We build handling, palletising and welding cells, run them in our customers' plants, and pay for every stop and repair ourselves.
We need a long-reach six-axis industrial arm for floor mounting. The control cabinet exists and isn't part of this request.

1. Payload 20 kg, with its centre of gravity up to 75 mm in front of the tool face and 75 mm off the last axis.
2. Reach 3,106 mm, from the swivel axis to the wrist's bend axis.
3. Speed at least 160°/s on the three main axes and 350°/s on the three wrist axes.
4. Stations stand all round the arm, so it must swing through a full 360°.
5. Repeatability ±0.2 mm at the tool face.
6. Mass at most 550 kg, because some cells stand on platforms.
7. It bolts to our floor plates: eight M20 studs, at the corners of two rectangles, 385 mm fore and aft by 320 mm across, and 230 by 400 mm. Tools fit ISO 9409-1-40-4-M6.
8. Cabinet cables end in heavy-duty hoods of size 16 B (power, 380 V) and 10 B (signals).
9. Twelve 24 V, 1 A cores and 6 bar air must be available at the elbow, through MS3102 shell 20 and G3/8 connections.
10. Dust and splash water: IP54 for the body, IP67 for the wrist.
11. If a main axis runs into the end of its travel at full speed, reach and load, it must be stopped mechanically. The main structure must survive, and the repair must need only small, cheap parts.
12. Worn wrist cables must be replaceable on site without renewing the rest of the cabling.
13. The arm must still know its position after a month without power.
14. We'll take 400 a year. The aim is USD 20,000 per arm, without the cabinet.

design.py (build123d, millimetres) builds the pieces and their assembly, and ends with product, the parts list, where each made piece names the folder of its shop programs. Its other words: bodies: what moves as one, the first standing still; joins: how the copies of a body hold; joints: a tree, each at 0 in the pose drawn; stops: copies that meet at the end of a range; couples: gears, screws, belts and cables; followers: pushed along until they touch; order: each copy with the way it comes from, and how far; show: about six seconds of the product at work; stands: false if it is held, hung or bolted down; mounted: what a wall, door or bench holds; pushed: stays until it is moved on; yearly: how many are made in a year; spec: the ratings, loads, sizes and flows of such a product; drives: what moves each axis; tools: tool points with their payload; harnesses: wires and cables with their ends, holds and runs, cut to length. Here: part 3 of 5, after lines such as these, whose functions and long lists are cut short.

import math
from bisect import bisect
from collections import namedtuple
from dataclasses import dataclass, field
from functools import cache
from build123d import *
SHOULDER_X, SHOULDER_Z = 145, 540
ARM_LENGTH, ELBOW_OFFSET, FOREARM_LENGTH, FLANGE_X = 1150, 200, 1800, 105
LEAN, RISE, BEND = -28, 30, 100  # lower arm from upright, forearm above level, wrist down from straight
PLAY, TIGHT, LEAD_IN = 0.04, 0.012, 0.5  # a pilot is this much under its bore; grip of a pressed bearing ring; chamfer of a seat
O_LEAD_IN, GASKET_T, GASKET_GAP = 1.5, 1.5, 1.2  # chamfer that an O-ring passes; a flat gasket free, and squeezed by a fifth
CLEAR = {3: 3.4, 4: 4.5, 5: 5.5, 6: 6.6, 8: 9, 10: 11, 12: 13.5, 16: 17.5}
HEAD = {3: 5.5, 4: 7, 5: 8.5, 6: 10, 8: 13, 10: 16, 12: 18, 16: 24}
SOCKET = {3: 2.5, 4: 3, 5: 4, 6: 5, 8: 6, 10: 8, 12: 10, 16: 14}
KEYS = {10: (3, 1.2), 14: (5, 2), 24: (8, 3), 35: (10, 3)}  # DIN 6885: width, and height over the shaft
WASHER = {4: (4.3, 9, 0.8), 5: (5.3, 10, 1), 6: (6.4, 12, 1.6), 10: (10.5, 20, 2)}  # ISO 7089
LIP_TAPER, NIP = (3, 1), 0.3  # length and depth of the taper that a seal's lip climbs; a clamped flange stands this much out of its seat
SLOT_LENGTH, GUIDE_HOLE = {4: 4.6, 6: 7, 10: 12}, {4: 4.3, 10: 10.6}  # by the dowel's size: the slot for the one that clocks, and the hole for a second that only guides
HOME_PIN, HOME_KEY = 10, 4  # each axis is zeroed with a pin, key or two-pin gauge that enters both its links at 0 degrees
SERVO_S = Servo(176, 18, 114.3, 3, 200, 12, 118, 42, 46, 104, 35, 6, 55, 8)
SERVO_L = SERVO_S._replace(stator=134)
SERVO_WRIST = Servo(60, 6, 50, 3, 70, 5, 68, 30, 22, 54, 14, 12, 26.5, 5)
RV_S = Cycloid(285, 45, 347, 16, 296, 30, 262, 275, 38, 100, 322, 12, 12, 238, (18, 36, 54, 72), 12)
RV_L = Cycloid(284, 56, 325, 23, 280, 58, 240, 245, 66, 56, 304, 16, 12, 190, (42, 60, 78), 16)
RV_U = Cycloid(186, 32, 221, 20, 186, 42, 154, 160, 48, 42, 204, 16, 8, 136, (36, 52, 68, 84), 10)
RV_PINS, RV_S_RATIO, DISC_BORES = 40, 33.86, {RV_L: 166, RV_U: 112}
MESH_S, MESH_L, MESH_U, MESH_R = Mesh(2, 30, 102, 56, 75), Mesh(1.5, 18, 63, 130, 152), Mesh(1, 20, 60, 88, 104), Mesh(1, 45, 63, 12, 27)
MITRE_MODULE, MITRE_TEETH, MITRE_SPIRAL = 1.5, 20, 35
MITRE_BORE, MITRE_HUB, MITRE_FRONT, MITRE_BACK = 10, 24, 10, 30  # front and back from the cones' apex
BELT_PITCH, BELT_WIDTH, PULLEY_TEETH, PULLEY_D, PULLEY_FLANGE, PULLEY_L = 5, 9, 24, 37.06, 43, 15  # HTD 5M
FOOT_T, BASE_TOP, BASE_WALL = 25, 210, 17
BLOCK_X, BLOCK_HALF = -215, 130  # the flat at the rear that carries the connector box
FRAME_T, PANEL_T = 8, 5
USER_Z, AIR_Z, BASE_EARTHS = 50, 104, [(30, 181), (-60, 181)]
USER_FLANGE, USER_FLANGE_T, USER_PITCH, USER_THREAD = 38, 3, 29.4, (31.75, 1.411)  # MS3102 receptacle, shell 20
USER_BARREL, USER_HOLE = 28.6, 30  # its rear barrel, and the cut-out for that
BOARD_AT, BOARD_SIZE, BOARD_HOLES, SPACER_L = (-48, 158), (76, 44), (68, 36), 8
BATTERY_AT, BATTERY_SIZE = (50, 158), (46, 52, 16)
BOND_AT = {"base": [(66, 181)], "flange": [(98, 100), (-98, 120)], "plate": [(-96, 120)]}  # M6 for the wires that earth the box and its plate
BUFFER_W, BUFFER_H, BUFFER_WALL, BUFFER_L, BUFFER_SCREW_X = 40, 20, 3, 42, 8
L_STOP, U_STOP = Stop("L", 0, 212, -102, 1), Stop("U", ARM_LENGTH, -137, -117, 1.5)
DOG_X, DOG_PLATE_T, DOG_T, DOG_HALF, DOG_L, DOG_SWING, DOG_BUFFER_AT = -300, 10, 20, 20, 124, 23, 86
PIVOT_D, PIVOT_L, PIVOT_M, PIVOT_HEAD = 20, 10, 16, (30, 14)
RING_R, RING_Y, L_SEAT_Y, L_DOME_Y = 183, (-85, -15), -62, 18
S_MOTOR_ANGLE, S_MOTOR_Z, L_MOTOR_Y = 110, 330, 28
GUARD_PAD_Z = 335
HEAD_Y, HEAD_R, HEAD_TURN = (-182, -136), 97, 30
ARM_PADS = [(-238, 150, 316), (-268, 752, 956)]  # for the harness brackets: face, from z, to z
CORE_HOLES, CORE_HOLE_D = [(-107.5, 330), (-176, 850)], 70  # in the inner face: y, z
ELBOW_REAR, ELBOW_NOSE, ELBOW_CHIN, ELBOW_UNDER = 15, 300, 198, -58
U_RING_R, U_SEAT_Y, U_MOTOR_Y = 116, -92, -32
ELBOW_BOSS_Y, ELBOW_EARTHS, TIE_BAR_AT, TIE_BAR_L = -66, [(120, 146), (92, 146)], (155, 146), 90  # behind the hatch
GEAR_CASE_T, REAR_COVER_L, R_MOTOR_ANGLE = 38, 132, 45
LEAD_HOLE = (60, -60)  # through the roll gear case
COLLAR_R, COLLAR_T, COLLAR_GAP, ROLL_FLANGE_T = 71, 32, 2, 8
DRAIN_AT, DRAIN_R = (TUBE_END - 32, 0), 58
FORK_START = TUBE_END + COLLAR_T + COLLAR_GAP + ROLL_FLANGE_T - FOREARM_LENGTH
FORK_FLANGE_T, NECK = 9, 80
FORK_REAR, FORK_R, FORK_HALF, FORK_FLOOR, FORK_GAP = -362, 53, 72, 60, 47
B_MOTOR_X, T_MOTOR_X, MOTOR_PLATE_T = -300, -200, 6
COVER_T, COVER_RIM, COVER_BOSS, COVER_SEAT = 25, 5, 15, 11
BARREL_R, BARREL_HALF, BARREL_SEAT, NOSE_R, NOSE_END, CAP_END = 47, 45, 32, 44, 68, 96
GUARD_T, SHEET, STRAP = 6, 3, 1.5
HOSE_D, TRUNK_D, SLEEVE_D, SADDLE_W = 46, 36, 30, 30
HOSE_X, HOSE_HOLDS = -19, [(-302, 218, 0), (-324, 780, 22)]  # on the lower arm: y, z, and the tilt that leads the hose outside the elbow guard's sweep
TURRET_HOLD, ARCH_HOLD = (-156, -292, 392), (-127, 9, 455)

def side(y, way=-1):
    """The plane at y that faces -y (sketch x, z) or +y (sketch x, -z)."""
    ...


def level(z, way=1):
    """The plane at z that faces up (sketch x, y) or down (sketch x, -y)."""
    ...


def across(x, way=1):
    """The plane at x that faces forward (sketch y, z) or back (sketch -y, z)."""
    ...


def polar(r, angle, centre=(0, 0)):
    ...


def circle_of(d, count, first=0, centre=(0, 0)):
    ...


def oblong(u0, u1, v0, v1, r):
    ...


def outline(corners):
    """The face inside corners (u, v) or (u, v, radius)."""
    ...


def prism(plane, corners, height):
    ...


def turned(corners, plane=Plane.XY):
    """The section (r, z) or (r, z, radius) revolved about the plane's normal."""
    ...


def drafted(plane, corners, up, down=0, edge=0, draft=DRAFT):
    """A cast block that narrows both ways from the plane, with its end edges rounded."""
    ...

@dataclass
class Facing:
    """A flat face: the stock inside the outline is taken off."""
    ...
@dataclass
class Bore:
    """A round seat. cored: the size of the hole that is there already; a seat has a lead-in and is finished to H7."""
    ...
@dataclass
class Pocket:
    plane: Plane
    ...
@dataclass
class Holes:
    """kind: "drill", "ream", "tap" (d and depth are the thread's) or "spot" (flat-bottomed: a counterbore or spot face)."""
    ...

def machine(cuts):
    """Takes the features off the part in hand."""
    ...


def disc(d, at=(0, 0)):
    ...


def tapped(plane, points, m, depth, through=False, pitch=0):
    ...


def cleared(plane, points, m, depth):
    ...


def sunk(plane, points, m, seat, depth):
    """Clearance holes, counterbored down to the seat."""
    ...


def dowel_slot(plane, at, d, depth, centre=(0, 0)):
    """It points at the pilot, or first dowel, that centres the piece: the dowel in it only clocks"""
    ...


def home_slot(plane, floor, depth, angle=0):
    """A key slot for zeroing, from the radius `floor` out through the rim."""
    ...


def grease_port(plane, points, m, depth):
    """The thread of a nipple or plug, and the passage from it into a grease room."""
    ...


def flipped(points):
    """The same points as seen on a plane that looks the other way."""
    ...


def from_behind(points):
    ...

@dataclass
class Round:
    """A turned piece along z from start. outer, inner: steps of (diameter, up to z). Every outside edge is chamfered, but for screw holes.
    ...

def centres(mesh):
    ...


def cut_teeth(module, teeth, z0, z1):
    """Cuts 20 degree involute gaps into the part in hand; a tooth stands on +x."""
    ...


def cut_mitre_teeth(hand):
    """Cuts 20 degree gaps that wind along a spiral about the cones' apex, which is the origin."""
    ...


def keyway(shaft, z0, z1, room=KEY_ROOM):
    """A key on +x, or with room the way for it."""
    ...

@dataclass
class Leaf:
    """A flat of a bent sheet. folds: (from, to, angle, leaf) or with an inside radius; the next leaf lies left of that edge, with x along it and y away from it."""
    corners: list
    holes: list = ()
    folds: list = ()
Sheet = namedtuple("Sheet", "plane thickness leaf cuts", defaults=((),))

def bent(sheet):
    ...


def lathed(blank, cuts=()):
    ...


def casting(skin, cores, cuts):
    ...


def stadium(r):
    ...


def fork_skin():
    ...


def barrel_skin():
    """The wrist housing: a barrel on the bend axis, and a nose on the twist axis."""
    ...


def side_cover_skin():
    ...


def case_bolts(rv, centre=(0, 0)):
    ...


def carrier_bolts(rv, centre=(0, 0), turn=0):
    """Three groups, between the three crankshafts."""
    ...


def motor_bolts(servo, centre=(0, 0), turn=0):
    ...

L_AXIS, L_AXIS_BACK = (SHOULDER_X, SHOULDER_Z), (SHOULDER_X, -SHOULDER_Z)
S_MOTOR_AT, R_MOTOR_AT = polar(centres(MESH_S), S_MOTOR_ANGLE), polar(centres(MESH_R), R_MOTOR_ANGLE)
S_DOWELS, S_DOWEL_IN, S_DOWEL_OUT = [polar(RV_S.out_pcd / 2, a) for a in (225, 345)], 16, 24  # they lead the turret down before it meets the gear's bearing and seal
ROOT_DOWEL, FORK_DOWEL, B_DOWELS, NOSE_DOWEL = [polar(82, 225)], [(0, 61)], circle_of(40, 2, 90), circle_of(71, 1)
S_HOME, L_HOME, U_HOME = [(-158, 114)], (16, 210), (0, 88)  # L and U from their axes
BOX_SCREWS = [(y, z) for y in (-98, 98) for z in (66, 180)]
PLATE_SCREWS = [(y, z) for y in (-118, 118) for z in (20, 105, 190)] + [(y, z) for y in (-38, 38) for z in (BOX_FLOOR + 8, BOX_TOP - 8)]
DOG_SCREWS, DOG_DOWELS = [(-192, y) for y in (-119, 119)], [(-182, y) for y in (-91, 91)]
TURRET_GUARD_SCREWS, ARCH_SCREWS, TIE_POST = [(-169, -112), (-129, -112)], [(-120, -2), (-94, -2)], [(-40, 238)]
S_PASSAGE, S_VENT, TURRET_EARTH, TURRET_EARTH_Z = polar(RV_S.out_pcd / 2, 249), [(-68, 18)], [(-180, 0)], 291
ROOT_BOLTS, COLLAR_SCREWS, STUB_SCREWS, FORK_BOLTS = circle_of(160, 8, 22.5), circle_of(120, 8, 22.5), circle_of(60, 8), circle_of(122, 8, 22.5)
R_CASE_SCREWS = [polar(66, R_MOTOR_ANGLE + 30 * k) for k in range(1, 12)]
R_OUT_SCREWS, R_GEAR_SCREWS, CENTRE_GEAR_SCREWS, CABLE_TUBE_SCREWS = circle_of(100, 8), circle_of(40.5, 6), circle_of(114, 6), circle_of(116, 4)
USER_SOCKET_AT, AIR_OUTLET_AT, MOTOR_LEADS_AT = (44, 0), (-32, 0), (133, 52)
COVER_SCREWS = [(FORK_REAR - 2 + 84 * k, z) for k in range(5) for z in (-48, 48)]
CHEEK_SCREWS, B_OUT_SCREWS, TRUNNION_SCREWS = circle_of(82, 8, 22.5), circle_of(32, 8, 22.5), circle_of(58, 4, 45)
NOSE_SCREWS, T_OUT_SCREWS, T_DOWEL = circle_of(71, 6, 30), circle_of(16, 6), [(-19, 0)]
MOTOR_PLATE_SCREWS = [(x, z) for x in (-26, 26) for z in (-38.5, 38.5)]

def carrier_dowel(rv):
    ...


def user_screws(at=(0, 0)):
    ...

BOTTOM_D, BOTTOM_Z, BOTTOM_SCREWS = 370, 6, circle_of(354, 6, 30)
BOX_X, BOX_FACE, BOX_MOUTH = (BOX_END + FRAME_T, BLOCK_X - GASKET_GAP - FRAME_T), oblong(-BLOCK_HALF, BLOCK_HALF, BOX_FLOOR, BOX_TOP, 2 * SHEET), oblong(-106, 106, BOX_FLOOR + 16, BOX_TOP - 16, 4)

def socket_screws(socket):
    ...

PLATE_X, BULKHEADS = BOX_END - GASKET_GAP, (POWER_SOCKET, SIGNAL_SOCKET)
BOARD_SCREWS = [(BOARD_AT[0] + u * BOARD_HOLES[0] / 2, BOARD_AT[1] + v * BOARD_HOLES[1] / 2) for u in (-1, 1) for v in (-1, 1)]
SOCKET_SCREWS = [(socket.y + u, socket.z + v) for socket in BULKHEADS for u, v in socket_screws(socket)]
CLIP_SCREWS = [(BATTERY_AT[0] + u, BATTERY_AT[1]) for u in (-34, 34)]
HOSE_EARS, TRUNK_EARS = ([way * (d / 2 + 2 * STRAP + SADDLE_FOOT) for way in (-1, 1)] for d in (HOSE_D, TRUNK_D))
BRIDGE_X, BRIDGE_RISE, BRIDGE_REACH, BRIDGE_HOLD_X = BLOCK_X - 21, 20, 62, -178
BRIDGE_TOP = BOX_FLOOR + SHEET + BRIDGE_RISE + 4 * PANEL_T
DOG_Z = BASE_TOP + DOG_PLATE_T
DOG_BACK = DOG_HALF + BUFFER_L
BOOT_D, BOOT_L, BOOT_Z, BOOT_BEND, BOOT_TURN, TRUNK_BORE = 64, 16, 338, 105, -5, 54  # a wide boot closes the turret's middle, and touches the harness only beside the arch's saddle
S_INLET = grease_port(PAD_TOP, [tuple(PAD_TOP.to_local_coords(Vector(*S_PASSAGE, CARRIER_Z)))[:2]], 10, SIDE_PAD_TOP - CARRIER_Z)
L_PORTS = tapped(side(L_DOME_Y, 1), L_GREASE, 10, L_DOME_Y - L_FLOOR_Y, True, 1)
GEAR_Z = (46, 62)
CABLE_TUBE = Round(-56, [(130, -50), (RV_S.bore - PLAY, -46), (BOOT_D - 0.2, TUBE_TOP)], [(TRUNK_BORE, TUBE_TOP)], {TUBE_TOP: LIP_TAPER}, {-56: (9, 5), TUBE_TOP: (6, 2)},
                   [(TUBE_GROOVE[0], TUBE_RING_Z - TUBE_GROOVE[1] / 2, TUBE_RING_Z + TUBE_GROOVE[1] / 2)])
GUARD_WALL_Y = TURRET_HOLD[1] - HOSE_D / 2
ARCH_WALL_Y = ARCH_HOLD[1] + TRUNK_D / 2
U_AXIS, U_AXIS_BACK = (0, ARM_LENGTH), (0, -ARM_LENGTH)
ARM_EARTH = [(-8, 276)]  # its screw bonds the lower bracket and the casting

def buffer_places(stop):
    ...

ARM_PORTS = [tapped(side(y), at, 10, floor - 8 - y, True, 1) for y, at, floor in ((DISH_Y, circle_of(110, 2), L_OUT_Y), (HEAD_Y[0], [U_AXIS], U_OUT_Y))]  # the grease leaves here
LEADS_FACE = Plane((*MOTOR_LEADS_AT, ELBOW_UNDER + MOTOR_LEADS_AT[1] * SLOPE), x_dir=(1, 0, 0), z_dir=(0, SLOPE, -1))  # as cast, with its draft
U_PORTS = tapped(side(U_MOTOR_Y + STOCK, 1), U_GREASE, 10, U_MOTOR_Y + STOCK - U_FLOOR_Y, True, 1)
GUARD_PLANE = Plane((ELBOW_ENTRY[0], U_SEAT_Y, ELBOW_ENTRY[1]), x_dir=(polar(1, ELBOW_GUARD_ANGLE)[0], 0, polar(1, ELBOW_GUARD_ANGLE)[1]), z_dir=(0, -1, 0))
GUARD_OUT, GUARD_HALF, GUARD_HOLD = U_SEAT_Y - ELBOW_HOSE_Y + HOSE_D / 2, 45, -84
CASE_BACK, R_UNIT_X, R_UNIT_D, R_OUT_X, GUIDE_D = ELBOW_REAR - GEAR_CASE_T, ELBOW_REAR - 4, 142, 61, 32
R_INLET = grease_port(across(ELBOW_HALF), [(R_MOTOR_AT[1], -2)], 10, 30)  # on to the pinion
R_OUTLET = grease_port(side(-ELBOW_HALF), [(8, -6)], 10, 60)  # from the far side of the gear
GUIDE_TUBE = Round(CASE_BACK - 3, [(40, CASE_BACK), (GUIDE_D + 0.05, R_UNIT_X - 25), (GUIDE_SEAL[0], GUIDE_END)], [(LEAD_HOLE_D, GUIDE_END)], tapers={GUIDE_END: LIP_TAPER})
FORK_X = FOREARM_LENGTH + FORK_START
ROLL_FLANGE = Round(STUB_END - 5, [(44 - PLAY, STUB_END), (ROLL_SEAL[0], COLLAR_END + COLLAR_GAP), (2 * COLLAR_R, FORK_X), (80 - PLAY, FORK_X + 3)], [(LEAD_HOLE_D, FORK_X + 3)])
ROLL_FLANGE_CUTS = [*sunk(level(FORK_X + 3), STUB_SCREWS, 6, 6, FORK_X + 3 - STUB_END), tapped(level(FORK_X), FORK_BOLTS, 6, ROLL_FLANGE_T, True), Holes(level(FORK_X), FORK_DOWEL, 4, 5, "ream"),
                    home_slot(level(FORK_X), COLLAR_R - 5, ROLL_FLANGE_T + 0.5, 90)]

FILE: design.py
def make_roll_flange():
    return lathed(ROLL_FLANGE, ROLL_FLANGE_CUTS)


# ================================================================ Wrist
def fork_side(way, motor_x):
    """One side of the fork: gasket face, belt room, the cheek's seat, and the seats of the neck's bolts."""
    face, floor = side(way * FORK_HALF, way), side(way * FORK_FLOOR, way)
    deep, back = FORK_HALF - FORK_FLOOR, FORK_START + FORK_FLANGE_T
    return [
        Facing(face, stadium(FORK_R + 4), stock=2),
        Pocket(face, stadium(43.5), deep),
        Bore(face, 94, deep, cored=80, seat=False),
        Bore(floor, 72, FORK_FLOOR - FORK_GAP + 1, cored=62),
        *(Pocket(side(way * COLLAR_R, way), oblong(back, back + 16, z - 11, z + 11, 6.5), COLLAR_R - y + WASHER[6][1] / 2 + 0.5) for y, z in FORK_BOLTS if y > 0),
        tapped(face, COVER_SCREWS, 4, 10),
        tapped(floor, CHEEK_SCREWS, 4, 10),
        tapped(floor, [(motor_x + x, z) for x, z in MOTOR_PLATE_SCREWS], 4, 10, True)]


FORK_EARTH = [(FORK_REAR - 28, 0)]
FORK_CUTS = [
    *fork_side(1, B_MOTOR_X), *fork_side(-1, T_MOTOR_X),
    tapped(side(-FORK_FLOOR), FORK_EARTH, 4, 10, True),
    Pocket(across(FORK_START - 7, -1), disc(2 * COLLAR_R + 4), 7, land=46),
    Bore(across(FORK_START, -1), 80, 4, cored=56),
    cleared(across(FORK_START, -1), FORK_BOLTS, 6, FORK_FLANGE_T + 3),
    dowel_slot(across(FORK_START, -1), FORK_DOWEL[0], 4, 5.5)]
FORK_HOME, BARREL_HOME = (Holes(level(z), [(0, y)], HOME_KEY, 8, "ream", run_out=0) for y, z in ((FORK_GAP + 6, FORK_R + 2), (BARREL_SEAT - 8, BARREL_R + 1)))


@cache
def fork_cores():
    """The motors' room with the neck and the windows, and the gap between the cheeks."""
    with BuildPart() as room:
        add(prism(side(50), [(FORK_REAR - 46, -46, 46), (-170, -46, 6), (-124, -12, 8), (-124, 12, 8), (-170, 46, 6), (FORK_REAR - 46, 46, 46)], 100))
        add(prism(across(FORK_START + 24), oblong(-32, 32, -32, 32, 10), FORK_REAR - FORK_START - 24))
        add(prism(across(FORK_START - 50), disc(60), 80))
        add(prism(side(110), oblong(FORK_REAR - 14, -162, -33, 33, 8), 220))
        add([prism(side(way * (FORK_FLOOR + 2), way), stadium(41), 48) for way in (1, -1)])
    with BuildPart() as gap:
        add(prism(side(FORK_GAP), [(100, -70), (100, 70), (-186, 70), (-114, 16, 14), (-114, -16, 14), (-186, -70)], 2 * FORK_GAP))
        add(prism(side(FORK_FLOOR + 2), disc(66), 2 * FORK_FLOOR + 4))
    return room.part, gap.part


def make_wrist_fork():
    return casting(fork_skin(), fork_cores(), [*FORK_CUTS, FORK_HOME])


SIDE_COVER_CUTS = [Facing(level(0, -1), stadium(FORK_R + 5), stock=6), cleared(level(0, -1), COVER_SCREWS, 4, COVER_SEAT + 1), Holes(level(COVER_T), COVER_SCREWS, 8.5, COVER_T - COVER_SEAT, "spot")]
COVER_GASKET = Sheet(level(0), GASKET_T, Leaf(stadium(FORK_R), [*(disc(4.3, p) for p in COVER_SCREWS), stadium(42.5)]))


def side_cover_room():
    return drafted(level(-3), stadium(40.5), COVER_T - 1, edge=5, draft=3)


def make_side_cover():
    return casting(side_cover_skin(), [side_cover_room()], SIDE_COVER_CUTS)


def make_cover_gasket():
    return bent(COVER_GASKET)


# Belt drives
MOTOR_PLATE = Sheet(level(0), MOTOR_PLATE_T, Leaf(oblong(-37, 37, -43, 43, 4), [disc(SERVO_WRIST.pilot - 3)]), [
    Bore(level(MOTOR_PLATE_T), SERVO_WRIST.pilot, MOTOR_PLATE_T + 1, cored=SERVO_WRIST.pilot - 3),
    *(Pocket(level(MOTOR_PLATE_T), oblong(x - 5, x + 5, y - 2.25, y + 2.25, 2.25), MOTOR_PLATE_T + 0.5) for x, y in MOTOR_PLATE_SCREWS),
    tapped(level(MOTOR_PLATE_T), motor_bolts(SERVO_WRIST), 5, MOTOR_PLATE_T, True)])
PULLEY = Round(0, [(PULLEY_FLANGE, STRAP), (PULLEY_D, PULLEY_L)], [(SERVO_WRIST.shaft, PULLEY_L)])
GROOVE_R, GROOVE_DEPTH, GROOVE_FLARE, GROOVE_TIP_R = 1.56, 2.16, 7, 0.48  # HTD 5M: root radius, depth, degrees of each flank, tip radius
PULLEY_WASHER = Sheet(level(0), STRAP, Leaf(disc(PULLEY_FLANGE), [disc(CLEAR[5])]))


def make_motor_plate():
    return bent(MOTOR_PLATE)


def make_pulley_washer():
    return bent(PULLEY_WASHER)


def groove_side(clear=0):
    """One side of the groove on +x, so far clear of the metal: where the tip's arc leaves the rim, and both ends of the flank."""
    root, up_flank, into = Vector(PULLEY_D / 2 - GROOVE_DEPTH + GROOVE_R, 0), Vector(polar(1, GROOVE_FLARE)), Vector(polar(1, GROOVE_FLARE + 90))
    foot = root + into * (GROOVE_R + GROOVE_TIP_R)
    tip = foot + up_flank * (math.sqrt((PULLEY_D / 2 - GROOVE_TIP_R) ** 2 - foot.dot(into) ** 2) - foot.dot(up_flank))
    return [(p.X, p.Y) for p in (tip + tip.normalized() * (GROOVE_TIP_R + clear), tip - into * (GROOVE_TIP_R + clear), root + into * (GROOVE_R - clear))]

def make_pulley():
    rim, shoulder, foot = groove_side()
    with BuildSketch(level(STRAP)) as section:
        with BuildLine():
            Polyline((PULLEY_D / 2 + 2, 0), (PULLEY_D / 2 + 2, rim[1]), rim)
            RadiusArc(rim, shoulder, GROOVE_TIP_R)
            Line(shoulder, foot)
            RadiusArc(foot, (PULLEY_D / 2 - GROOVE_DEPTH, 0), -GROOVE_R)
            mirror(about=Plane.XZ)
        make_face()
    groove = extrude(section.sketch, PULLEY_L, dir=(0, 0, 1))
    with BuildPart() as pulley:
        add(PULLEY.solid())
        with PolarLocations(0, PULLEY_TEETH):
            add(groove, mode=Mode.SUBTRACT)
        add(keyway(SERVO_WRIST.shaft, 0, PULLEY_L), mode=Mode.SUBTRACT)
    return pulley.part


# The tilting housing
T_UNIT_D, T_UNIT_X, T_OUT_X, BARREL_FLOOR = 79, 60, 88, 27
BARREL_CUTS = [
    *(Pocket(side(way * (BARREL_HALF + 2), way), disc(2 * BARREL_R + 4), 2) for way in (1, -1)),
    *(Bore(side(way * BARREL_HALF, way), 74, BARREL_HALF - BARREL_SEAT, seat=False) for way in (1, -1)),
    Bore(side(BARREL_SEAT, 1), 20, 10),
    cleared(side(BARREL_SEAT, 1), B_OUT_SCREWS, 5, 10),
    dowel_slot(side(BARREL_SEAT, 1), B_DOWELS[0], 4, BARREL_SEAT - BARREL_FLOOR + 1),
    Holes(side(BARREL_SEAT, 1), B_DOWELS[1:], GUIDE_HOLE[4], BARREL_SEAT - BARREL_FLOOR + 1),
    Bore(side(-BARREL_SEAT), 45, BARREL_SEAT + BARREL_FLOOR),
    tapped(side(-BARREL_SEAT), TRUNNION_SCREWS, 4, 11),
    Pocket(across(NOSE_END + 7), disc(2 * NOSE_R + 4), 7 + NIP, land=28),
    Bore(across(NOSE_END - NIP), T_UNIT_D, NOSE_END - NIP - T_UNIT_X, cored=38),
    Bore(across(T_UNIT_X), 54, 16, cored=38, seat=False),
    Bore(across(T_UNIT_X - 16), 44, 36, cored=38, seat=False),
    dowel_slot(across(T_UNIT_X), NOSE_DOWEL[0], 4, 5.5),
    tapped(across(T_UNIT_X), NOSE_SCREWS, 4, 11)]
T_INLET = grease_port(across(-BARREL_R - 0.3, -1), [(0, 0)], 6, 27)  # behind the mitre gears
T_OUTLET = grease_port(level(-NOSE_R, -1), [(38, 0)], 6, 24)  # at the reducer


@cache
def barrel_core():
    return prism(side(22), disc(39), 100) + prism(across(0), disc(38), 110)


def make_wrist_housing():
    return casting(barrel_skin(), [barrel_core()], [*BARREL_CUTS, *T_INLET, *T_OUTLET, BARREL_HOME])


# On the bend axis, z from the wrist centre toward the right cheek
CHEEK_BEARING, MITRE_BEARING, CHEEK_SEAL, SPACER_SEAL, FLANGE_SEAL = (40, 62, 12), (15, 28, 7), (48, 62, 7), (19, 30, 5), (48, 60, 7)
TRUNNION_END, SHIM_T = FORK_GAP + CHEEK_BEARING[2], 1  # shims are picked to suit the width of the fork, and each mitre gear's mounting distance
MITRE_SEAT, TRUNNION_SEAT = MITRE_BACK + SHIM_T, BARREL_SEAT + 3
# The cheek's bearing is pressed into the cap, and slides on to the trunnion by hand
TRUNNION = Round(BARREL_SEAT - 5, [(45 - PLAY, BARREL_SEAT), (70, BARREL_SEAT + 7), (CHEEK_SEAL[0], FORK_GAP), (CHEEK_BEARING[0] - 0.015, TRUNNION_END)],
                 [(MITRE_BEARING[1] - TIGHT, MITRE_SEAT + MITRE_BEARING[2]), (24, TRUNNION_END - MITRE_BEARING[2]), (MITRE_BEARING[1] - TIGHT, TRUNNION_END)], tapers={FORK_GAP: LIP_TAPER})
TRUNNION_CUTS = sunk(level(BARREL_SEAT + 7), TRUNNION_SCREWS, 4, BARREL_SEAT + 7 - TRUNNION_SEAT, 7)
BEARING_CAP = Round(FORK_GAP - CHEEK_SEAL[2], [(72 - PLAY, FORK_FLOOR), (93, FORK_FLOOR + 7)], [(CHEEK_BEARING[1] - TIGHT, TRUNNION_END + SHIM_T), (24, FORK_FLOOR + 2), (SPACER_SEAL[1], FORK_FLOOR + 7)])
BEARING_CAP_CUTS = [cleared(level(FORK_FLOOR + 7), CHEEK_SCREWS, 4, 7), tapped(level(FORK_FLOOR + 7), circle_of(82, 2, 90), 4, 7, True)]  # two threads jack it off
# The pulley's spacer runs under its seal at 5 m/s: it is hardened and plunge ground, and its bore is sealed on the shaft with retaining compound
PULLEY_SPACER = Round(TRUNNION_END, [(SPACER_SEAL[0], FORK_HALF)], [(MITRE_BEARING[0] + PLAY, FORK_HALF)], {FORK_HALF: (2, 0.7)}, {FORK_HALF: (0.2, 0.2)})
BEARING_SPACER = Round(MITRE_SEAT + MITRE_BEARING[2], [(SPACER_SEAL[0], TRUNNION_END - MITRE_BEARING[2])], [(MITRE_BEARING[0] + PLAY, TRUNNION_END - MITRE_BEARING[2])])
MITRE_SHAFT_END = FORK_FLOOR + SERVO_WRIST.shaft_l
MITRE_SHAFT = Round(MITRE_FRONT + 1, [(MITRE_BORE - 0.01, MITRE_SEAT), (MITRE_BEARING[0], FORK_HALF - 0.5), (SERVO_WRIST.shaft - 0.02, MITRE_SHAFT_END)])
Key = namedtuple("Key", "shaft start length")
PULLEY_KEY, GEAR_KEY = Key(SERVO_WRIST.shaft, FORK_HALF + 1, 12), Key(MITRE_BORE, MITRE_BACK - 11, 10)
MITRE_TAP = tapped(level(MITRE_SHAFT.start, -1), [(0, 0)], 4, 8.5)


def key_seat(key):
    width, over = KEYS[key.shaft]
    return Pocket(across(key.shaft / 2), oblong(-width / 2, width / 2, key.start, key.start + key.length, width / 2), width - over)


MITRE_SHAFT_CUTS = [key_seat(PULLEY_KEY), key_seat(GEAR_KEY), tapped(level(MITRE_SHAFT_END), [(0, 0)], 5, 11), MITRE_TAP]


def make_mitre_shaft():
    return lathed(MITRE_SHAFT, MITRE_SHAFT_CUTS)


def make_trunnion():
    return lathed(TRUNNION, TRUNNION_CUTS)


def make_bearing_cap():
    return lathed(BEARING_CAP, BEARING_CAP_CUTS)


def make_bearing_spacer():
    return lathed(BEARING_SPACER)


def make_pulley_spacer():
    return lathed(PULLEY_SPACER)


# On the twist axis, z from the wrist centre
NOSE_CAP = Round(NOSE_END, [(2 * NOSE_R, CAP_END - 6), (2 * NOSE_R - 4, CAP_END)], [(62, T_OUT_X - 2), (54, CAP_END - FLANGE_SEAL[2]), (FLANGE_SEAL[1], CAP_END)])
NOSE_CAP_CUTS = [*sunk(level(CAP_END), NOSE_SCREWS, 4, 5, CAP_END - NOSE_END), home_slot(level(CAP_END), 33, 3)]
T_PILOT_X, T_PILOT_LEAD_IN = T_OUT_X - 1.7, (0.3, 0.3)  # the rear pilot ends short of the floor of the reducer's recess, so that the shoulder alone seats
# ISO 9409-1-40-4-M6: 50 h8 pilot, 25 H7 recess, four M6 and a 6 H7 pin hole on a 40 circle
TOOL_FLANGE = Round(T_PILOT_X, [(30 - PLAY, T_OUT_X), (FLANGE_SEAL[0], CAP_END + 0.5), (60, FLANGE_X - 5), (50 - 0.02, FLANGE_X)], [(0, FLANGE_X - 10), (25, FLANGE_X)], {T_PILOT_X: T_PILOT_LEAD_IN})
TOOL_FLANGE_CUTS = [
    tapped(level(FLANGE_X), circle_of(40, 4, 45), 6, 9), Holes(level(FLANGE_X), [(0, 20)], 6, 7, "ream"),
    cleared(level(FLANGE_X - 10), T_OUT_SCREWS, 4, FLANGE_X - 10 - T_PILOT_X), dowel_slot(level(T_OUT_X, -1), T_DOWEL[0], 4, 5.5), home_slot(level(FLANGE_X - 5), 26, 4)]


def make_nose_cap():
    return lathed(NOSE_CAP, NOSE_CAP_CUTS)


def make_tool_flange():
    return lathed(TOOL_FLANGE, TOOL_FLANGE_CUTS)


# ================================================================ Bought parts
@cache
def make_screw(m, length, button=False):
    """ISO 4762, or ISO 7380 with the button head."""
    r, high, edge = (0.95 * m, 0.55 * m, 0) if button else (HEAD[m] / 2, m, 0.08 * m)
    r, tip = min(r, 5.25) if button else r, min(0.12 * m, 0.6)
    head = [(r, 0.15 * high), (0.8 * r, 0.75 * high, 0.8 * r), (0.42 * r, high)] if button else [(r, high - edge), (r - edge, high)]
    with BuildPart() as screw:
        add(turned([(0, -length), (m / 2 - tip, -length), (m / 2, tip - length), (m / 2, 0), (r, 0), *head, (0, high)]))
        with BuildSketch(level(high)):
            RegularPolygon((0.6 * m if button else SOCKET[m]) / 2, 6, major_radius=False)
        extrude(amount=-0.55 * high, mode=Mode.SUBTRACT)
    return screw.part


@cache
def make_dowel(d, length):
    return lathed(Round(0, [(d, length)]))


def make_washer(bore, outside, thick):
    return lathed(Round(0, [(outside, thick)], [(bore, thick)]))


@cache
def make_race(size, outer):
    """One ring of a ball bearing; the balls are a rib on the outer ring, which runs in the inner ring's groove"""
    bore, outside, width = size
    split, rib = bore + (outside - bore) / 3, (outside - bore) / 9
    race = lambda play: [(split + play, width / 3 + play / 2), (split - rib + play, 2 * width / 3 - play / 2), (split + play, width)]
    return lathed(Round(0, [(outside, width)], race(0.1)) if outer else Round(0, race(0), [(bore, width)]))


def make_lip_seal(size):
    r0, r1, w = size[0] / 2, size[1] / 2, size[2]
    with BuildPart() as seal:
        add(turned([(r0 + 0.8, 0), (r1, 0), (r1, w), (r1 - 1.5, w), (r1 - 1.5, 1.5), (r0 + 2.2, 1.5), (r0 + 1.8, w - 1), (r0 - 0.1, w - 1), (r0 - 0.1, w - 2)]))
    return seal.part


O_CORD, O_DEPTH, O_WIDTH, O_PLACE = 3, 2.4, 4, -10
O_RINGS = {RV_S: 280, RV_L: 279, RV_U: 181}  # bores, a little under their grooves


def make_o_ring(bore, cord=O_CORD):
    with BuildPart() as ring:
        Torus((bore + cord) / 2, cord / 2)
    return ring.part


# ---------------------------------------------------------------- Servo motors: z = 0 is the flange's face, the shaft points to +z
def servo_socket(servo, encoder):
    """The mouth of a motor's power or encoder socket, and the way its plug comes out."""
    z = -servo.stator - servo.brake - servo.encoder / 2 if encoder else 30 - servo.stator
    if servo is SERVO_WRIST:
        return ((servo.frame / 2 + 6, 2, z), (0, -1, 0)) if encoder else ((servo.frame / 2 + 11, 0, -28), (0, 0, -1))
    return ((servo.encoder_d / 2 + 14 if encoder else servo.frame / 2 + 22), 0, z), (1, 0, 0)


def add_socket(servo, encoder):
    (x, y, z), _ = servo_socket(servo, encoder)
    if servo is not SERVO_WRIST:
        d = 16 if encoder else 40 if servo is SERVO_L else 26
        add([prism(across(x - 30), oblong(-d / 2 - 6, d / 2 + 6, z - d / 2 - 6, z + d / 2 + 6, 4), 18), prism(across(x - 12), disc(d, (0, z)), 12)])
        add(prism(across(x - 1.5), disc(d - 4, (0, z)), 2), mode=Mode.SUBTRACT)
    elif encoder:  # Micro-Fit 2x4
        add(prism(side(y + 12), oblong(20, x + 5, z - 8, z + 8, 1), 12))
        add(prism(side(y + 6), oblong(x - 3.6, x + 3.6, z - 6.6, z + 6.6, 0), 6), mode=Mode.SUBTRACT)
    else:  # M12 power, M-coded, angled toward the tail
        add([prism(level(z + 10), oblong(24, x + 8, -8, 8, 4), 11), prism(level(z), disc(12, (x, 0)), 10)])
        add(prism(level(z), disc(9, (x, 0)), 1.5), mode=Mode.SUBTRACT)


def servo_section(servo):
    """Square, with the corners taken back for the screws."""
    half = servo.frame / 2 - 0.5
    cut = (servo.pcd - HEAD[servo.screw] - 1) / math.sqrt(2) - half
    return [(*p, servo.frame / 20) for p in ((half, -cut), (half, cut), (cut, half), (-cut, half), (-half, cut), (-half, -cut), (-cut, -half), (cut, -half))]


def journal(servo):
    return round(1.2 * servo.shaft)


@cache
def make_stator(servo):
    half, core = servo.frame / 2, round(0.5 * servo.frame)
    with BuildPart() as stator:
        extrude(outline(oblong(-half, half, -half, half, servo.frame / 10)), -servo.flange)
        extrude(outline(servo_section(servo)), -servo.stator)
        add(Round(-1, [(servo.pilot - PLAY, servo.pilot_l)]).solid())
        if servo is not SERVO_WRIST:  # ribs on the three free sides
            with BuildSketch(level(-servo.flange - 8)), PolarLocations(half, 3, 90, 270), GridLocations(0, 14, 1, 4):
                Rectangle(7, 7)
            extrude(amount=servo.flange + 16 - servo.stator, mode=Mode.SUBTRACT)
        add_socket(servo, False)
        add([prism(level(10), disc(journal(servo) + 0.1), -300), prism(level(-servo.flange), disc(core + 1), servo.flange + 8 - servo.stator)], mode=Mode.SUBTRACT)
        machine([cleared(level(0), motor_bolts(servo), servo.screw, servo.flange)])
    return stator.part


@cache
def make_rotor(servo):
    tail = -servo.stator - servo.brake
    with BuildPart() as rotor:
        add(Round(tail - 10, [(8, tail), (journal(servo), 9 - servo.stator), (round(0.5 * servo.frame), -servo.flange - 1), (journal(servo), servo.shoulder), (servo.shaft - 0.02, servo.shaft_l)]).solid())
        add(keyway(servo.shaft, servo.shoulder + 2, round(0.85 * servo.shaft_l), room=0))
        machine([tapped(level(servo.shaft_l), [(0, 0)], servo.tap, 3 * servo.tap)])
    return rotor.part


@cache
def make_brake(servo):
    with BuildPart() as brake:
        extrude(level(-servo.stator) * outline(servo_section(servo)), -servo.brake)
        chamfer(brake.edges().group_by(Axis.Z)[0] + brake.edges().group_by(Axis.Z)[-1], servo.frame / 60)
        if servo is not SERVO_WRIST:  # four tie bolts, with their heads in notches at the corners
            tail = -servo.stator - servo.brake
            with PolarLocations(servo.pcd / 2 - HEAD[servo.screw] + 2, 4, 45):
                add(prism(level(tail), disc(HEAD[servo.screw]), 18), mode=Mode.SUBTRACT)
                add(Round(tail + 11, [(0.8 * servo.screw, tail + 19)]).solid())
        add(prism(level(0), disc(journal(servo) + 0.1), -300), mode=Mode.SUBTRACT)
    return brake.part


@cache
def make_encoder(servo):
    top, r = -servo.stator - servo.brake, servo.encoder_d / 2
    with BuildPart() as encoder:
        add(turned([(0, top - servo.encoder), (r - 2, top - servo.encoder, r / 6), (r, top), (journal(servo) / 2 + 1, top), (journal(servo) / 2 + 1, top - 1), (4.05, top - 1), (4.05, top - 11), (0, top - 11)]))
        add_socket(servo, True)
    return encoder.part


# ---------------------------------------------------------------- Cycloidal reducers: discs and ring pins are a plain rib in the case of L and U, and left out of S
def crank_gear_z(rv):
    return (44, 60) if rv is RV_L else (31, 42)


def carrier_taps(rv):
    return tapped(level(-50, -1), CABLE_TUBE_SCREWS, 6, 12) if rv is RV_S else tapped(level(rv.out_l), carrier_bolts(rv), rv.out_screw, rv.out_screw + 10)


def main_bearings(rv, play=0):
    """The carrier's steps: a collar for each row of the angular-contact pair holds it in the case."""
    d, rear, front = rv.carrier + play, 10 - rv.pilot_l, rv.nose_l - 12
    waist = [(d, 2 + play / 2), (DISC_BORES[rv] + play, rv.flange_t - 2 - play / 2)] if rv in DISC_BORES else []
    return [(d + 12, rear + play / 2), *waist, (d, front - play / 2), (d + 12, rv.nose_l - 3 + play / 2)]


def make_cycloid_case(rv):
    with BuildPart() as case:
        add(Round(-rv.pilot_l, [(rv.pilot - PLAY, 0), (rv.flange, rv.flange_t), (rv.nose, rv.nose_l)], [*main_bearings(rv, 0.1), (rv.carrier + 0.1, rv.nose_l)]).solid())
        add(turned(oblong(rv.pilot / 2 - O_DEPTH, rv.pilot / 2 + 1, O_PLACE - O_WIDTH / 2, O_PLACE + O_WIDTH / 2, 0)), mode=Mode.SUBTRACT)
        machine([cleared(level(rv.flange_t), case_bolts(rv), rv.screw, rv.flange_t)])
        if rv is RV_U:
            machine([Holes(level(rv.nose_l), [U_HOME], HOME_PIN / 2, 8, "ream")])
    return case.part


def crank_steps(rv, mesh, play=0):
    """A crankshaft's journals, and its eccentric between the carrier's two halves."""
    d = round(0.6 * centres(mesh)) + play
    return [(d, -play / 2), (d + 6, rv.flange_t + play / 2), (d, crank_gear_z(rv)[0])]


def make_cycloid_carrier(rv, mesh):
    cranks, floor = circle_of(2 * centres(mesh), 3), crank_gear_z(rv)[0] - 1
    with BuildPart() as carrier:
        add(Round(1 - rv.pilot_l, [*main_bearings(rv), (rv.carrier, rv.nose_l + 0.5), (rv.out - PLAY, rv.out_l)], [(rv.bore, rv.out_l)]).solid())
        with Locations(*cranks):
            add(Round(5 - rv.pilot_l, crank_steps(rv, mesh, 0.1)).solid(), mode=Mode.SUBTRACT)
        machine([*(Bore(level(rv.out_l), mesh.module * (mesh.wheel + 2) + 4, rv.out_l - floor, p, seat=False) for p in cranks), carrier_taps(rv), carrier_dowel(rv)])
    return carrier.part


def make_crankshaft(rv, mesh):
    z0, z1 = crank_gear_z(rv)
    with BuildPart() as crank:
        add(Round(5.5 - rv.pilot_l, [*crank_steps(rv, mesh), (mesh.module * (mesh.wheel + 2), z1)]).solid())
        cut_teeth(mesh.module, mesh.wheel, z0, z1)
    return crank.part


def make_swivel_carrier():
    """With the way of the grease: down a passage, round the floor, and up past the three cranks."""
    top, floor = level(RV_S.out_l), level(-44)
    with BuildPart() as carrier:
        add(Round(-50, [*main_bearings(RV_S), (RV_S.carrier, RV_S.nose_l + 0.5), (RV_S.out - PLAY, RV_S.out_l)], [(RV_S.bore, -20.05), (RV_S.bore + 10, -7.95), (RV_S.bore, RV_S.out_l)]).solid())
        with BuildSketch(floor):
            Circle(108)
            Circle(74, mode=Mode.SUBTRACT)
            SlotCenterPoint(Vector(S_PASSAGE) * 0.9, S_PASSAGE, 8)
        extrude(amount=5, mode=Mode.SUBTRACT)
        machine([Holes(top, [S_PASSAGE], 6, 80, through=True), Holes(top, circle_of(180, 3, 105), 16, 80, through=True),
                 cleared(top, carrier_bolts(RV_S), RV_S.out_screw, RV_S.out_l + 50), Holes(top, S_DOWELS, 10, S_DOWEL_IN, "ream"), carrier_taps(RV_S)])
    return carrier.part


SWIVEL_INPUT_TAPS = tapped(level(GEAR_Z[0]), CENTRE_GEAR_SCREWS, 6, 7, True)


def make_swivel_input():
    return lathed(Round(-44, [(RV_S.bore - 0.1, -20), (RV_S.bore + 9.9, -8), (RV_S.bore - 0.1, GEAR_Z[0] - 7), (130, GEAR_Z[0])], [(74, GEAR_Z[0])]), [SWIVEL_INPUT_TAPS])


# ---------------------------------------------------------------- Strain-wave units: circular spline and case, flexspline and output, wave generator and input
R_OUT_TAPS, R_IN_TAPS = tapped(level(R_OUT_X), R_OUT_SCREWS, 5, 12), tapped(level(-1, -1), R_GEAR_SCREWS, 3, 10)
B_OUT_TAPS, B_IN_TAPS = tapped(level(BARREL_SEAT, -1), B_OUT_SCREWS, 5, 12), tapped(level(MITRE_SHAFT_END), [(0, 0)], 5, 12)
B_PORTS = tapped(level(FORK_FLOOR + 7), circle_of(65, 2, 90), 6, 7)
T_OUT_TAPS = tapped(level(T_OUT_X - 2), T_OUT_SCREWS, 4, 9)


def make_roll_wave_case():
    return lathed(Round(R_UNIT_X, [(R_UNIT_D - PLAY, R_UNIT_X + 22)], [(45.1, R_UNIT_X + 8), (112.1, R_UNIT_X + 22)]), [
        cleared(level(R_UNIT_X + 22), R_CASE_SCREWS, 5, 22), Holes(level(R_UNIT_X, -1), circle_of(58, 3), 6, 8, through=True)])


def make_roll_wave_output():
    return lathed(Round(R_UNIT_X + 8.2, [(112, R_OUT_X)], [(80.2, R_OUT_X - 16), (45.1, R_OUT_X - 4), (60, R_OUT_X)]), [R_OUT_TAPS])


def make_roll_wave_input():
    return lathed(Round(-1, [(45 - PLAY, R_UNIT_X + 8.5), (80, R_UNIT_X + 22), (45 - PLAY, R_OUT_X - 5)], [(36, R_OUT_X - 5)]), [R_IN_TAPS])


def make_bend_wave_case():
    with BuildPart() as case:
        add(Round(BARREL_SEAT + 3, [(72 - PLAY, FORK_FLOOR), (93, FORK_FLOOR + 7), (56, FORK_HALF - 1)], [(52.1, FORK_FLOOR + 3), (17.1, FORK_HALF - 1)]).solid())
        machine([cleared(level(FORK_FLOOR + 7), CHEEK_SCREWS, 4, 7), B_PORTS])
        add(prism(side(32), disc(3, (0, FORK_FLOOR)), 64), mode=Mode.SUBTRACT)  # from both grease ports to the teeth
    return case.part


def make_bend_wave_output():
    return lathed(Round(BARREL_SEAT - 3, [(20 - PLAY, BARREL_SEAT), (52, FORK_FLOOR + 2.8)], [(0, BARREL_SEAT + 16), (49.2, FORK_FLOOR + 2.8)]), [
        B_OUT_TAPS, Holes(level(BARREL_SEAT, -1), B_DOWELS, 4, 5, "ream")])


def make_bend_wave_input():
    with BuildPart() as shaft:
        add(Round(FORK_FLOOR - 8, [(49, FORK_FLOOR + 2.5), (17, FORK_HALF), (14 - 0.02, MITRE_SHAFT_END)]).solid())
        add(keyway(14, FORK_HALF + 2, MITRE_SHAFT_END - 2, room=0))
        machine([B_IN_TAPS])
    return shaft.part


def make_twist_wave_case():
    return lathed(Round(T_UNIT_X - 14, [(52, T_UNIT_X), (T_UNIT_D - PLAY, NOSE_END), (62 - PLAY, T_OUT_X - 3)], [(13.1, T_UNIT_X - 6), (46.1, T_OUT_X - 14.05), (54.1, T_OUT_X - 6.95), (46.1, T_OUT_X - 3)]), [
        cleared(level(NOSE_END), NOSE_SCREWS, 4, 8), Holes(level(NOSE_END), NOSE_DOWEL, 4, 8, "ream", True), Holes(level(T_UNIT_X - 14, -1), circle_of(34, 3, 30), 5, 8, through=True)])


def make_twist_wave_output():
    return lathed(Round(T_UNIT_X - 5.8, [(46, T_OUT_X - 14), (54, T_OUT_X - 7), (46, T_OUT_X)], [(43.2, T_OUT_X - 16), (0, T_OUT_X - 2), (30, T_OUT_X)]), [T_OUT_TAPS, Holes(level(T_OUT_X), T_DOWEL, 4, 5, "ream")])


def make_twist_wave_input():
    return lathed(Round(MITRE_SHAFT.start, [MITRE_SHAFT.outer[0], (13, T_UNIT_X - 5.5), (43, T_UNIT_X + 4)]), [key_seat(GEAR_KEY), MITRE_TAP])


def make_mitre_gear(hand):
    """A stock spiral mitre gear: tip cone, back cone and hub."""
    pitch, tip = MITRE_MODULE * MITRE_TEETH / 2, 0.85 * MITRE_MODULE / math.sqrt(2)
    head = [((pitch + tip) * MITRE_FRONT / (pitch - tip), MITRE_FRONT), (pitch + tip, pitch - tip), (MITRE_HUB / 2, 2 * pitch - MITRE_HUB / 2)]
    with BuildPart() as gear:
        add(turned([(MITRE_BORE / 2, MITRE_FRONT), *head, (MITRE_HUB / 2, MITRE_BACK), (MITRE_BORE / 2, MITRE_BACK)]))
        cut_mitre_teeth(hand)
        add(keyway(MITRE_BORE, MITRE_FRONT, MITRE_BACK), mode=Mode.SUBTRACT)
    return gear.part


def make_belt(span):
    """Drawn over the pulleys' tips, without its teeth"""
    with BuildPart() as belt:
        with BuildSketch(), Locations((span / 2, 0)):
            SlotCenterToCenter(abs(span), PULLEY_D + 3.4)
            SlotCenterToCenter(abs(span), PULLEY_D, mode=Mode.SUBTRACT)
        extrude(amount=BELT_WIDTH)
    return belt.part


def make_key(size):
    seat = key_seat(size)
    with BuildPart() as key:
        extrude(seat.plane.offset(-seat.depth) * outline(seat.corners), KEYS[size.shaft][0])
    return key.part


# ---------------------------------------------------------------- Fittings
def make_shoulder_screw():
    with BuildPart() as screw:
        add(Round(-DOG_PLATE_T, [(PIVOT_M, 0), (PIVOT_D - PLAY, PIVOT_L), (PIVOT_HEAD[0], PIVOT_L + PIVOT_HEAD[1])]).solid())
        with BuildSketch(level(PIVOT_L + PIVOT_HEAD[1])):
            RegularPolygon(5, 6, major_radius=False)
        extrude(amount=-8, mode=Mode.SUBTRACT)
    return screw.part


def make_fitting(thread, length, flats, high, *steps):
    with BuildPart() as fitting:
        add(Round(-length, [(thread, 1), *steps]).solid())
        with BuildSketch():
            RegularPolygon(flats / 2, 6, major_radius=False)
        extrude(amount=high)
    return fitting.part


AIR_PORT = tapped(level(14), [(0, 0)], 16.662, 10, pitch=1.337)  # G3/8


def make_air_fitting():
    with BuildPart() as fitting:
        add(make_fitting(20, 14, 24, 14))
        machine([AIR_PORT])
        Cylinder(2.5, 40, mode=Mode.SUBTRACT)
    return fitting.part


def ribbed(hole, length):
    """Steps of a rubber shank that ends at z = 0, with two ribs that its hole squeezes."""
    return [(hole + (1 if k % 2 else 0.06), length * (k - 4) / 5) for k in range(5)]


def make_grommet(hole, bore):
    return lathed(Round(-10, [*ribbed(hole, 10), (hole + 6, 3)], [(bore, 3)]))


def make_trunk_boot():
    """A ribbed spigot, a bend of the cable tube's bore, and a cone down to the harness."""
    start = level(ARCH_HOLD[2] - BOOT_Z - BOOT_BEND)
    pivot = Axis(start.origin - Vector(BOOT_BEND, 0, 0), (0, -1, 0))
    with BuildPart() as boot:
        add(Round(-BOOT_L, [*ribbed(BOOT_D, BOOT_L), (TRUNK_BORE + 6, start.origin.Z - 1)]).solid())
        for wall, foot, mode in ((6, 1, Mode.ADD), (0, -BOOT_L, Mode.SUBTRACT)):
            wide, narrow = (start * Face(Wire.make_circle((d + wall) / 2)) for d in (TRUNK_BORE, TRUNK_D))
            extrude(wide, foot - start.origin.Z, mode=mode)
            revolve(wide, pivot, 75, mode=mode)
            loft([wide.rotate(pivot, 75), narrow.rotate(pivot, 90)], mode=mode)
    return boot.part


def make_user_socket():
    with BuildPart() as socket:
        add(Round(-14, [(USER_BARREL, 1), (USER_THREAD[0], 22)]).solid())
        with BuildSketch():
            RectangleRounded(USER_FLANGE, USER_FLANGE, 4)
        extrude(amount=USER_FLANGE_T)
        machine([cleared(level(USER_FLANGE_T), user_screws(), 3, USER_FLANGE_T)])
    return socket.part


def make_socket_cap():
    return lathed(Round(8, [(35, 30)], [(USER_THREAD[0], 22), (0, 30)]))


def make_core_plug():
    return lathed(Round(-9, ribbed(CORE_HOLE_D, 9), [(CORE_HOLE_D - 10, -3), (0, 0)]))


def make_tie_post():
    with BuildPart() as post:
        add(make_fitting(6, 10, 10, 4, (8, 14)))
        extrude(level(12) * outline(oblong(-14, 14, -5, 5, 2)), 3)
    return post.part


def make_cable_socket(size):
    """Heavy-duty bulkhead housing with its insert, and the hood of the cabinet's cable."""
    half = size.screws / 2
    with BuildPart() as socket:
        extrude(outline(oblong(-21.5, 21.5, -half - 5, half + 5, 4)), 5)
        extrude(outline(oblong(-21.5, 21.5, 5 - half, half - 5, 5)), 29)
        add(drafted(level(29), oblong(-20.5, 20.5, 6 - half, half - 6, 12), 52, edge=6, draft=5))
        add(Round(80, [(28, 100)]).solid())
        extrude(outline(oblong(-17, 17, 9 - half, half - 9, 3)), -10)
        machine([cleared(level(5), socket_screws(size), 4, 5)])
    return socket.part


def make_battery():
    with BuildPart() as pack:
        extrude(side(BATTERY_SIZE[1] / 2) * outline(oblong(-BATTERY_SIZE[0] / 2, BATTERY_SIZE[0] / 2, 0, BATTERY_SIZE[2], 7)), BATTERY_SIZE[1])
        fillet(pack.edges().filter_by(Axis.Y, reverse=True), 2)
    return pack.part


def make_lock_nut():
    with BuildPart() as nut:
        with BuildSketch():
            RegularPolygon(12, 6, major_radius=False)
            Circle(10, mode=Mode.SUBTRACT)
        extrude(amount=5)
    return nut.part


# ================================================================ Where everything sits
GROUND = Location()
ARM = Pos(SHOULDER_X, 0, SHOULDER_Z) * Rot(0, LEAN, 0)
ELBOW = ARM * Pos(0, 0, ARM_LENGTH) * Rot(0, -LEAN - RISE, 0)
FOREARM = ELBOW * Pos(0, 0, ELBOW_OFFSET)
FORK = FOREARM * Pos(FOREARM_LENGTH, 0, 0)
WRIST = FORK * Rot(0, BEND, 0)
FLIP = Rot(180, 0, 0)


def up(z):
    return Pos(0, 0, z)


def spin(angle):
    return Rot(0, 0, angle)


def spots(frame, plane, points):
    return [frame * plane.location * Pos(*p) for p in points]


def mouths(frame, *holes):
    return [at for cut in holes for at in spots(frame, cut.plane, cut.points)]


def meshed(teeth, toward, mate_teeth, mate_toward, way=-1):
    """The turn of a gear whose mate lies at the angle `toward`, and sees it at `mate_toward`; way is 1 if their z axes are opposed."""
    return toward + 180 / teeth - way * mate_toward * mate_teeth / teeth


S_UNIT, S_MOTOR = up(BASE_TOP), Pos(*S_MOTOR_AT, S_MOTOR_Z) * FLIP * spin(180)
S_ROTOR = S_MOTOR * spin(meshed(MESH_S.pinion, -S_MOTOR_ANGLE, MESH_S.wheel, S_MOTOR_ANGLE, 1))
L_UNIT, L_MOTOR = side(L_SEAT_Y).location * Pos(*L_AXIS), side(L_MOTOR_Y).location * Pos(*L_AXIS) * spin(-90)
L_CARRIER, L_ROTOR = ARM * side(L_SEAT_Y).location, ARM * side(L_MOTOR_Y).location
U_UNIT, U_MOTOR = ELBOW * side(U_SEAT_Y).location, ELBOW * side(U_MOTOR_Y).location * spin(180)
U_CARRIER, U_ROTOR = (ARM * side(y).location * Pos(*U_AXIS) * spin(HEAD_TURN) for y in (U_SEAT_Y, U_MOTOR_Y))
L_CRANKS, U_CRANKS = ([carrier * Pos(*polar(centres(mesh), a)) * spin(meshed(mesh.wheel, a + 180, mesh.pinion, a)) for a in (0, 120, 240)] for carrier, mesh in ((L_CARRIER, MESH_L), (U_CARRIER, MESH_U)))
ROLL = FOREARM * across(0).location
R_MOTOR = ROLL * Pos(*R_MOTOR_AT, CASE_BACK) * spin(R_MOTOR_ANGLE - 90)
R_ROTOR = R_MOTOR * spin(meshed(MESH_R.pinion, 270, MESH_R.wheel, R_MOTOR_ANGLE))
LEFT, RIGHT = FORK * side(0, 1).location, FORK * side(0).location
B_MOTOR, T_MOTOR = LEFT * Pos(B_MOTOR_X, 0, FORK_FLOOR) * spin(180), RIGHT * Pos(T_MOTOR_X, 0, FORK_FLOOR) * spin(180)
B_OUT, MITRE, TWIST = WRIST * side(0, 1).location, WRIST * side(0).location, WRIST * across(0).location
T_INPUT = TWIST * spin(180 / MITRE_TEETH)
SMALL_MOTORS = [R_MOTOR, B_MOTOR, T_MOTOR]
PULLEYS = [B_MOTOR * up(SERVO_WRIST.shoulder), LEFT * up(FORK_HALF), T_MOTOR * up(SERVO_WRIST.shoulder), MITRE * up(FORK_HALF)]
BELT_Z = FORK_HALF + (PULLEY_L + STRAP - BELT_WIDTH) / 2
MITRES, MITRE_BEARINGS = [T_INPUT, MITRE], [MITRE * up(MITRE_SEAT), MITRE * up(TRUNNION_END - MITRE_BEARING[2])]
PLATE_IN, PLATE_OUT = across(PLATE_X), across(PLATE_X - PANEL_T, -1)
BATTERY = PLATE_IN.location * Pos(*BATTERY_AT)
EARTHS = [*spots(GROUND, across(BLOCK_X, -1), from_behind(BASE_EARTHS)), *spots(GROUND, level(TURRET_EARTH_Z), TURRET_EARTH), *spots(ELBOW, side(ELBOW_BOSS_Y, 1), flipped(ELBOW_EARTHS))]
ARM_BOND, FORK_BOND = spots(ARM, side(ARM_PADS[0][0] - GUARD_T), ARM_EARTH)[0], spots(RIGHT, level(FORK_FLOOR), FORK_EARTH)[0]
BASE_BOND, PLATE_BOND = *spots(GROUND, across(BLOCK_X, -1), from_behind(BOND_AT["base"])), *spots(GROUND, PLATE_IN, BOND_AT["plate"])
BOX_BONDS = spots(GROUND, across(BOX_X[1], -1), from_behind(BOND_AT["flange"]))
DOG = Pos(DOG_X, 0, DOG_Z)
DOG_BUFFERS = [DOG * spin(hand * DOG_SWING) * Pos(DOG_BUFFER_AT, hand * DOG_BACK) * spin(-hand * 90) for hand in (1, -1)]

L_BUFFERS, U_BUFFERS = ([ARM * at for at in buffer_places(stop)] for stop in (L_STOP, U_STOP))
HOSE_SADDLES = [  # x across the hose, y along it
    Plane((TURRET_HOLD[0], GUARD_WALL_Y, TURRET_HOLD[2]), x_dir=(0, 0, 1), z_dir=(0, 1, 0)).location,
    *(ARM * across(HOSE_X - HOSE_D / 2).location * Pos(y, z) * spin(tilt) for y, z, tilt in HOSE_HOLDS),
    ELBOW * GUARD_PLANE.location * Pos(GUARD_HOLD, 0, GUARD_OUT) * FLIP * spin(-90)]
ARCH_SADDLE = Plane((ARCH_HOLD[0], ARCH_WALL_Y, ARCH_HOLD[2]), x_dir=(0, 0, 1), z_dir=(0, -1, 0)).location
BRIDGE_SADDLE = Pos(BRIDGE_HOLD_X, 0, BRIDGE_TOP) * spin(-90)
ENTRY_GROMMET = ELBOW * GUARD_PLANE.location
CHIN_GROMMET, GROMMETS = ELBOW * LEADS_FACE.location, [ROLL * Pos(*LEAD_HOLE, CASE_BACK) * FLIP, ROLL * up(GUIDE_TUBE.start) * FLIP, ROLL * up(FORK_X + 3)]
CABLE_SOCKETS = {name: PLATE_OUT.location * Pos(-socket.y, socket.z) for name, socket in zip(("Power", "Signal"), BULKHEADS)}
USER_SOCKETS = [PLATE_OUT.location * Pos(0, USER_Z), *spots(ELBOW, across(ELBOW_CHIN), [USER_SOCKET_AT])]
AIR_FITTINGS = [PLATE_OUT.location * Pos(0, AIR_Z), *spots(ELBOW, across(ELBOW_CHIN), [AIR_OUTLET_AT])]
L_PORT_PLACES, U_PORT_PLACES, B_PORT_PLACES = mouths(GROUND, L_PORTS), mouths(ELBOW, U_PORTS), mouths(LEFT, B_PORTS)
NIPPLES = [*mouths(GROUND, S_INLET[0]), L_PORT_PLACES[0], U_PORT_PLACES[0], *mouths(ROLL, R_INLET[0])]
VENTS = [*spots(GROUND, level(S_MOTOR_Z), S_VENT), *L_PORT_PLACES[1:], U_PORT_PLACES[1], *mouths(ARM, *ARM_PORTS), *spots(FOREARM, level(-DRAIN_R, -1), [DRAIN_AT]), *mouths(ROLL, R_OUTLET[0])]
WRIST_NIPPLES, WRIST_VENTS = [B_PORT_PLACES[0], *mouths(WRIST, T_INLET[0])], [B_PORT_PLACES[1], *mouths(WRIST, T_OUTLET[0])]
WRIST_DOWELS = [*spots(ROLL, level(FORK_X - 5), FORK_DOWEL), *spots(TWIST, level(T_OUT_X - 5), T_DOWEL), *spots(TWIST, level(T_UNIT_X - 5), NOSE_DOWEL), *spots(B_OUT, level(BARREL_FLOOR), B_DOWELS)]

# Cap screws are class 12.9 and button heads 10.9. All go in with thread locker, which also seals the threads that go right through; it is left out
# On aluminium they are tightened as class 8.8: M10 to 29 kN, M6 to 10 and M5 to 7, which presses the washers' seats with 132 MPa at most, under the 165 at which sand-cast A356-T6 yields
Screws = namedtuple("Screws", "body m length places button", defaults=(False,))
SCREWS = {
    "Swivel case bolt": Screws("base", 12, 35, spots(S_UNIT, level(RV_S.flange_t), case_bolts(RV_S))),
    "Bottom screw": Screws("base", 5, 10, spots(GROUND, level(BOTTOM_Z - STRAP, -1), BOTTOM_SCREWS), True),
    "Box screw": Screws("base", 6, 16, spots(GROUND, across(BOX_X[1], -1), BOX_SCREWS)),
    "Earth screw": Screws(None, 6, 10, [at * up(1) for at in EARTHS]),
    "Base earth screw": Screws("base", 6, 10, [BASE_BOND * up(1)]),
    "Box earth screw": Screws("base", 6, 8, [at * up(1) for at in BOX_BONDS]),
    "Panel earth screw": Screws("base", 6, 8, [PLATE_BOND * up(1)]),
    "Arm earth screw": Screws("lower arm", 6, 16, [ARM_BOND * up(1)]),
    "Fork earth screw": Screws("fork", 4, 10, [FORK_BOND * up(1)]),
    "Bridge saddle screw": Screws("base", 6, 8, spots(BRIDGE_SADDLE, level(STRAP), [(e, 0) for e in TRUNK_EARS])),
    "Plate user screw": Screws("base", 3, 8, spots(USER_SOCKETS[0], level(USER_FLANGE_T), user_screws())),
    "Elbow user screw": Screws("elbow", 3, 10, spots(USER_SOCKETS[1], level(USER_FLANGE_T), user_screws())),
    "Plate screw": Screws("base", 6, 14, spots(GROUND, PLATE_OUT, PLATE_SCREWS)),
    "Socket screw": Screws("base", 4, 10, spots(GROUND, PLATE_OUT.offset(5), from_behind(SOCKET_SCREWS))),
    "Board screw": Screws("base", 3, 14, spots(GROUND, PLATE_IN.offset(SPACER_L + 1.6), BOARD_SCREWS)),
    "Clip screw": Screws("base", 4, 6, spots(GROUND, PLATE_IN.offset(STRAP), CLIP_SCREWS)),
    "Dog plate bolt": Screws("base", 12, 30, spots(GROUND, level(DOG_Z), DOG_SCREWS)),
    "Dog buffer screw": Screws("base", 5, 12, [at * Pos(BUFFER_SCREW_X, 0, BUFFER_WALL) for at in DOG_BUFFERS]),
    "Arm buffer screw": Screws("lower arm", 5, 12, [at * Pos(BUFFER_SCREW_X, 0, BUFFER_WALL) for at in L_BUFFERS + U_BUFFERS]),
    "Turret bolt": Screws("turret", 12, 110, spots(S_UNIT, level(-50, -1), flipped(carrier_bolts(RV_S)))),
    "Cable tube screw": Screws("turret", 6, 16, spots(S_UNIT, level(CABLE_TUBE.start, -1), CABLE_TUBE_SCREWS)),
    "Centre gear screw": Screws("centre gear", 6, 16, spots(S_UNIT, level(GEAR_Z[1] - 6), CENTRE_GEAR_SCREWS)),
    "Swivel pinion screw": Screws("swivel rotor", 8, 25, [S_ROTOR * up(66)]),
    "Swivel motor bolt": Screws("turret", 12, 35, spots(S_MOTOR, level(-SERVO_S.flange, -1), motor_bolts(SERVO_S))),
    "Shoulder case bolt": Screws("turret", 12, 45, spots(L_UNIT, level(RV_L.flange_t), case_bolts(RV_L))),
    "Shoulder pinion screw": Screws("shoulder rotor", 8, 110, [L_ROTOR * up(MESH_L.end)]),
    "Shoulder motor bolt": Screws("turret", 12, 35, spots(L_MOTOR, level(-SERVO_L.flange, -1), motor_bolts(SERVO_L))),
    "Turret guard screw": Screws("turret", 8, 16, spots(GROUND, level(GUARD_PAD_Z + GUARD_T), TURRET_GUARD_SCREWS)),
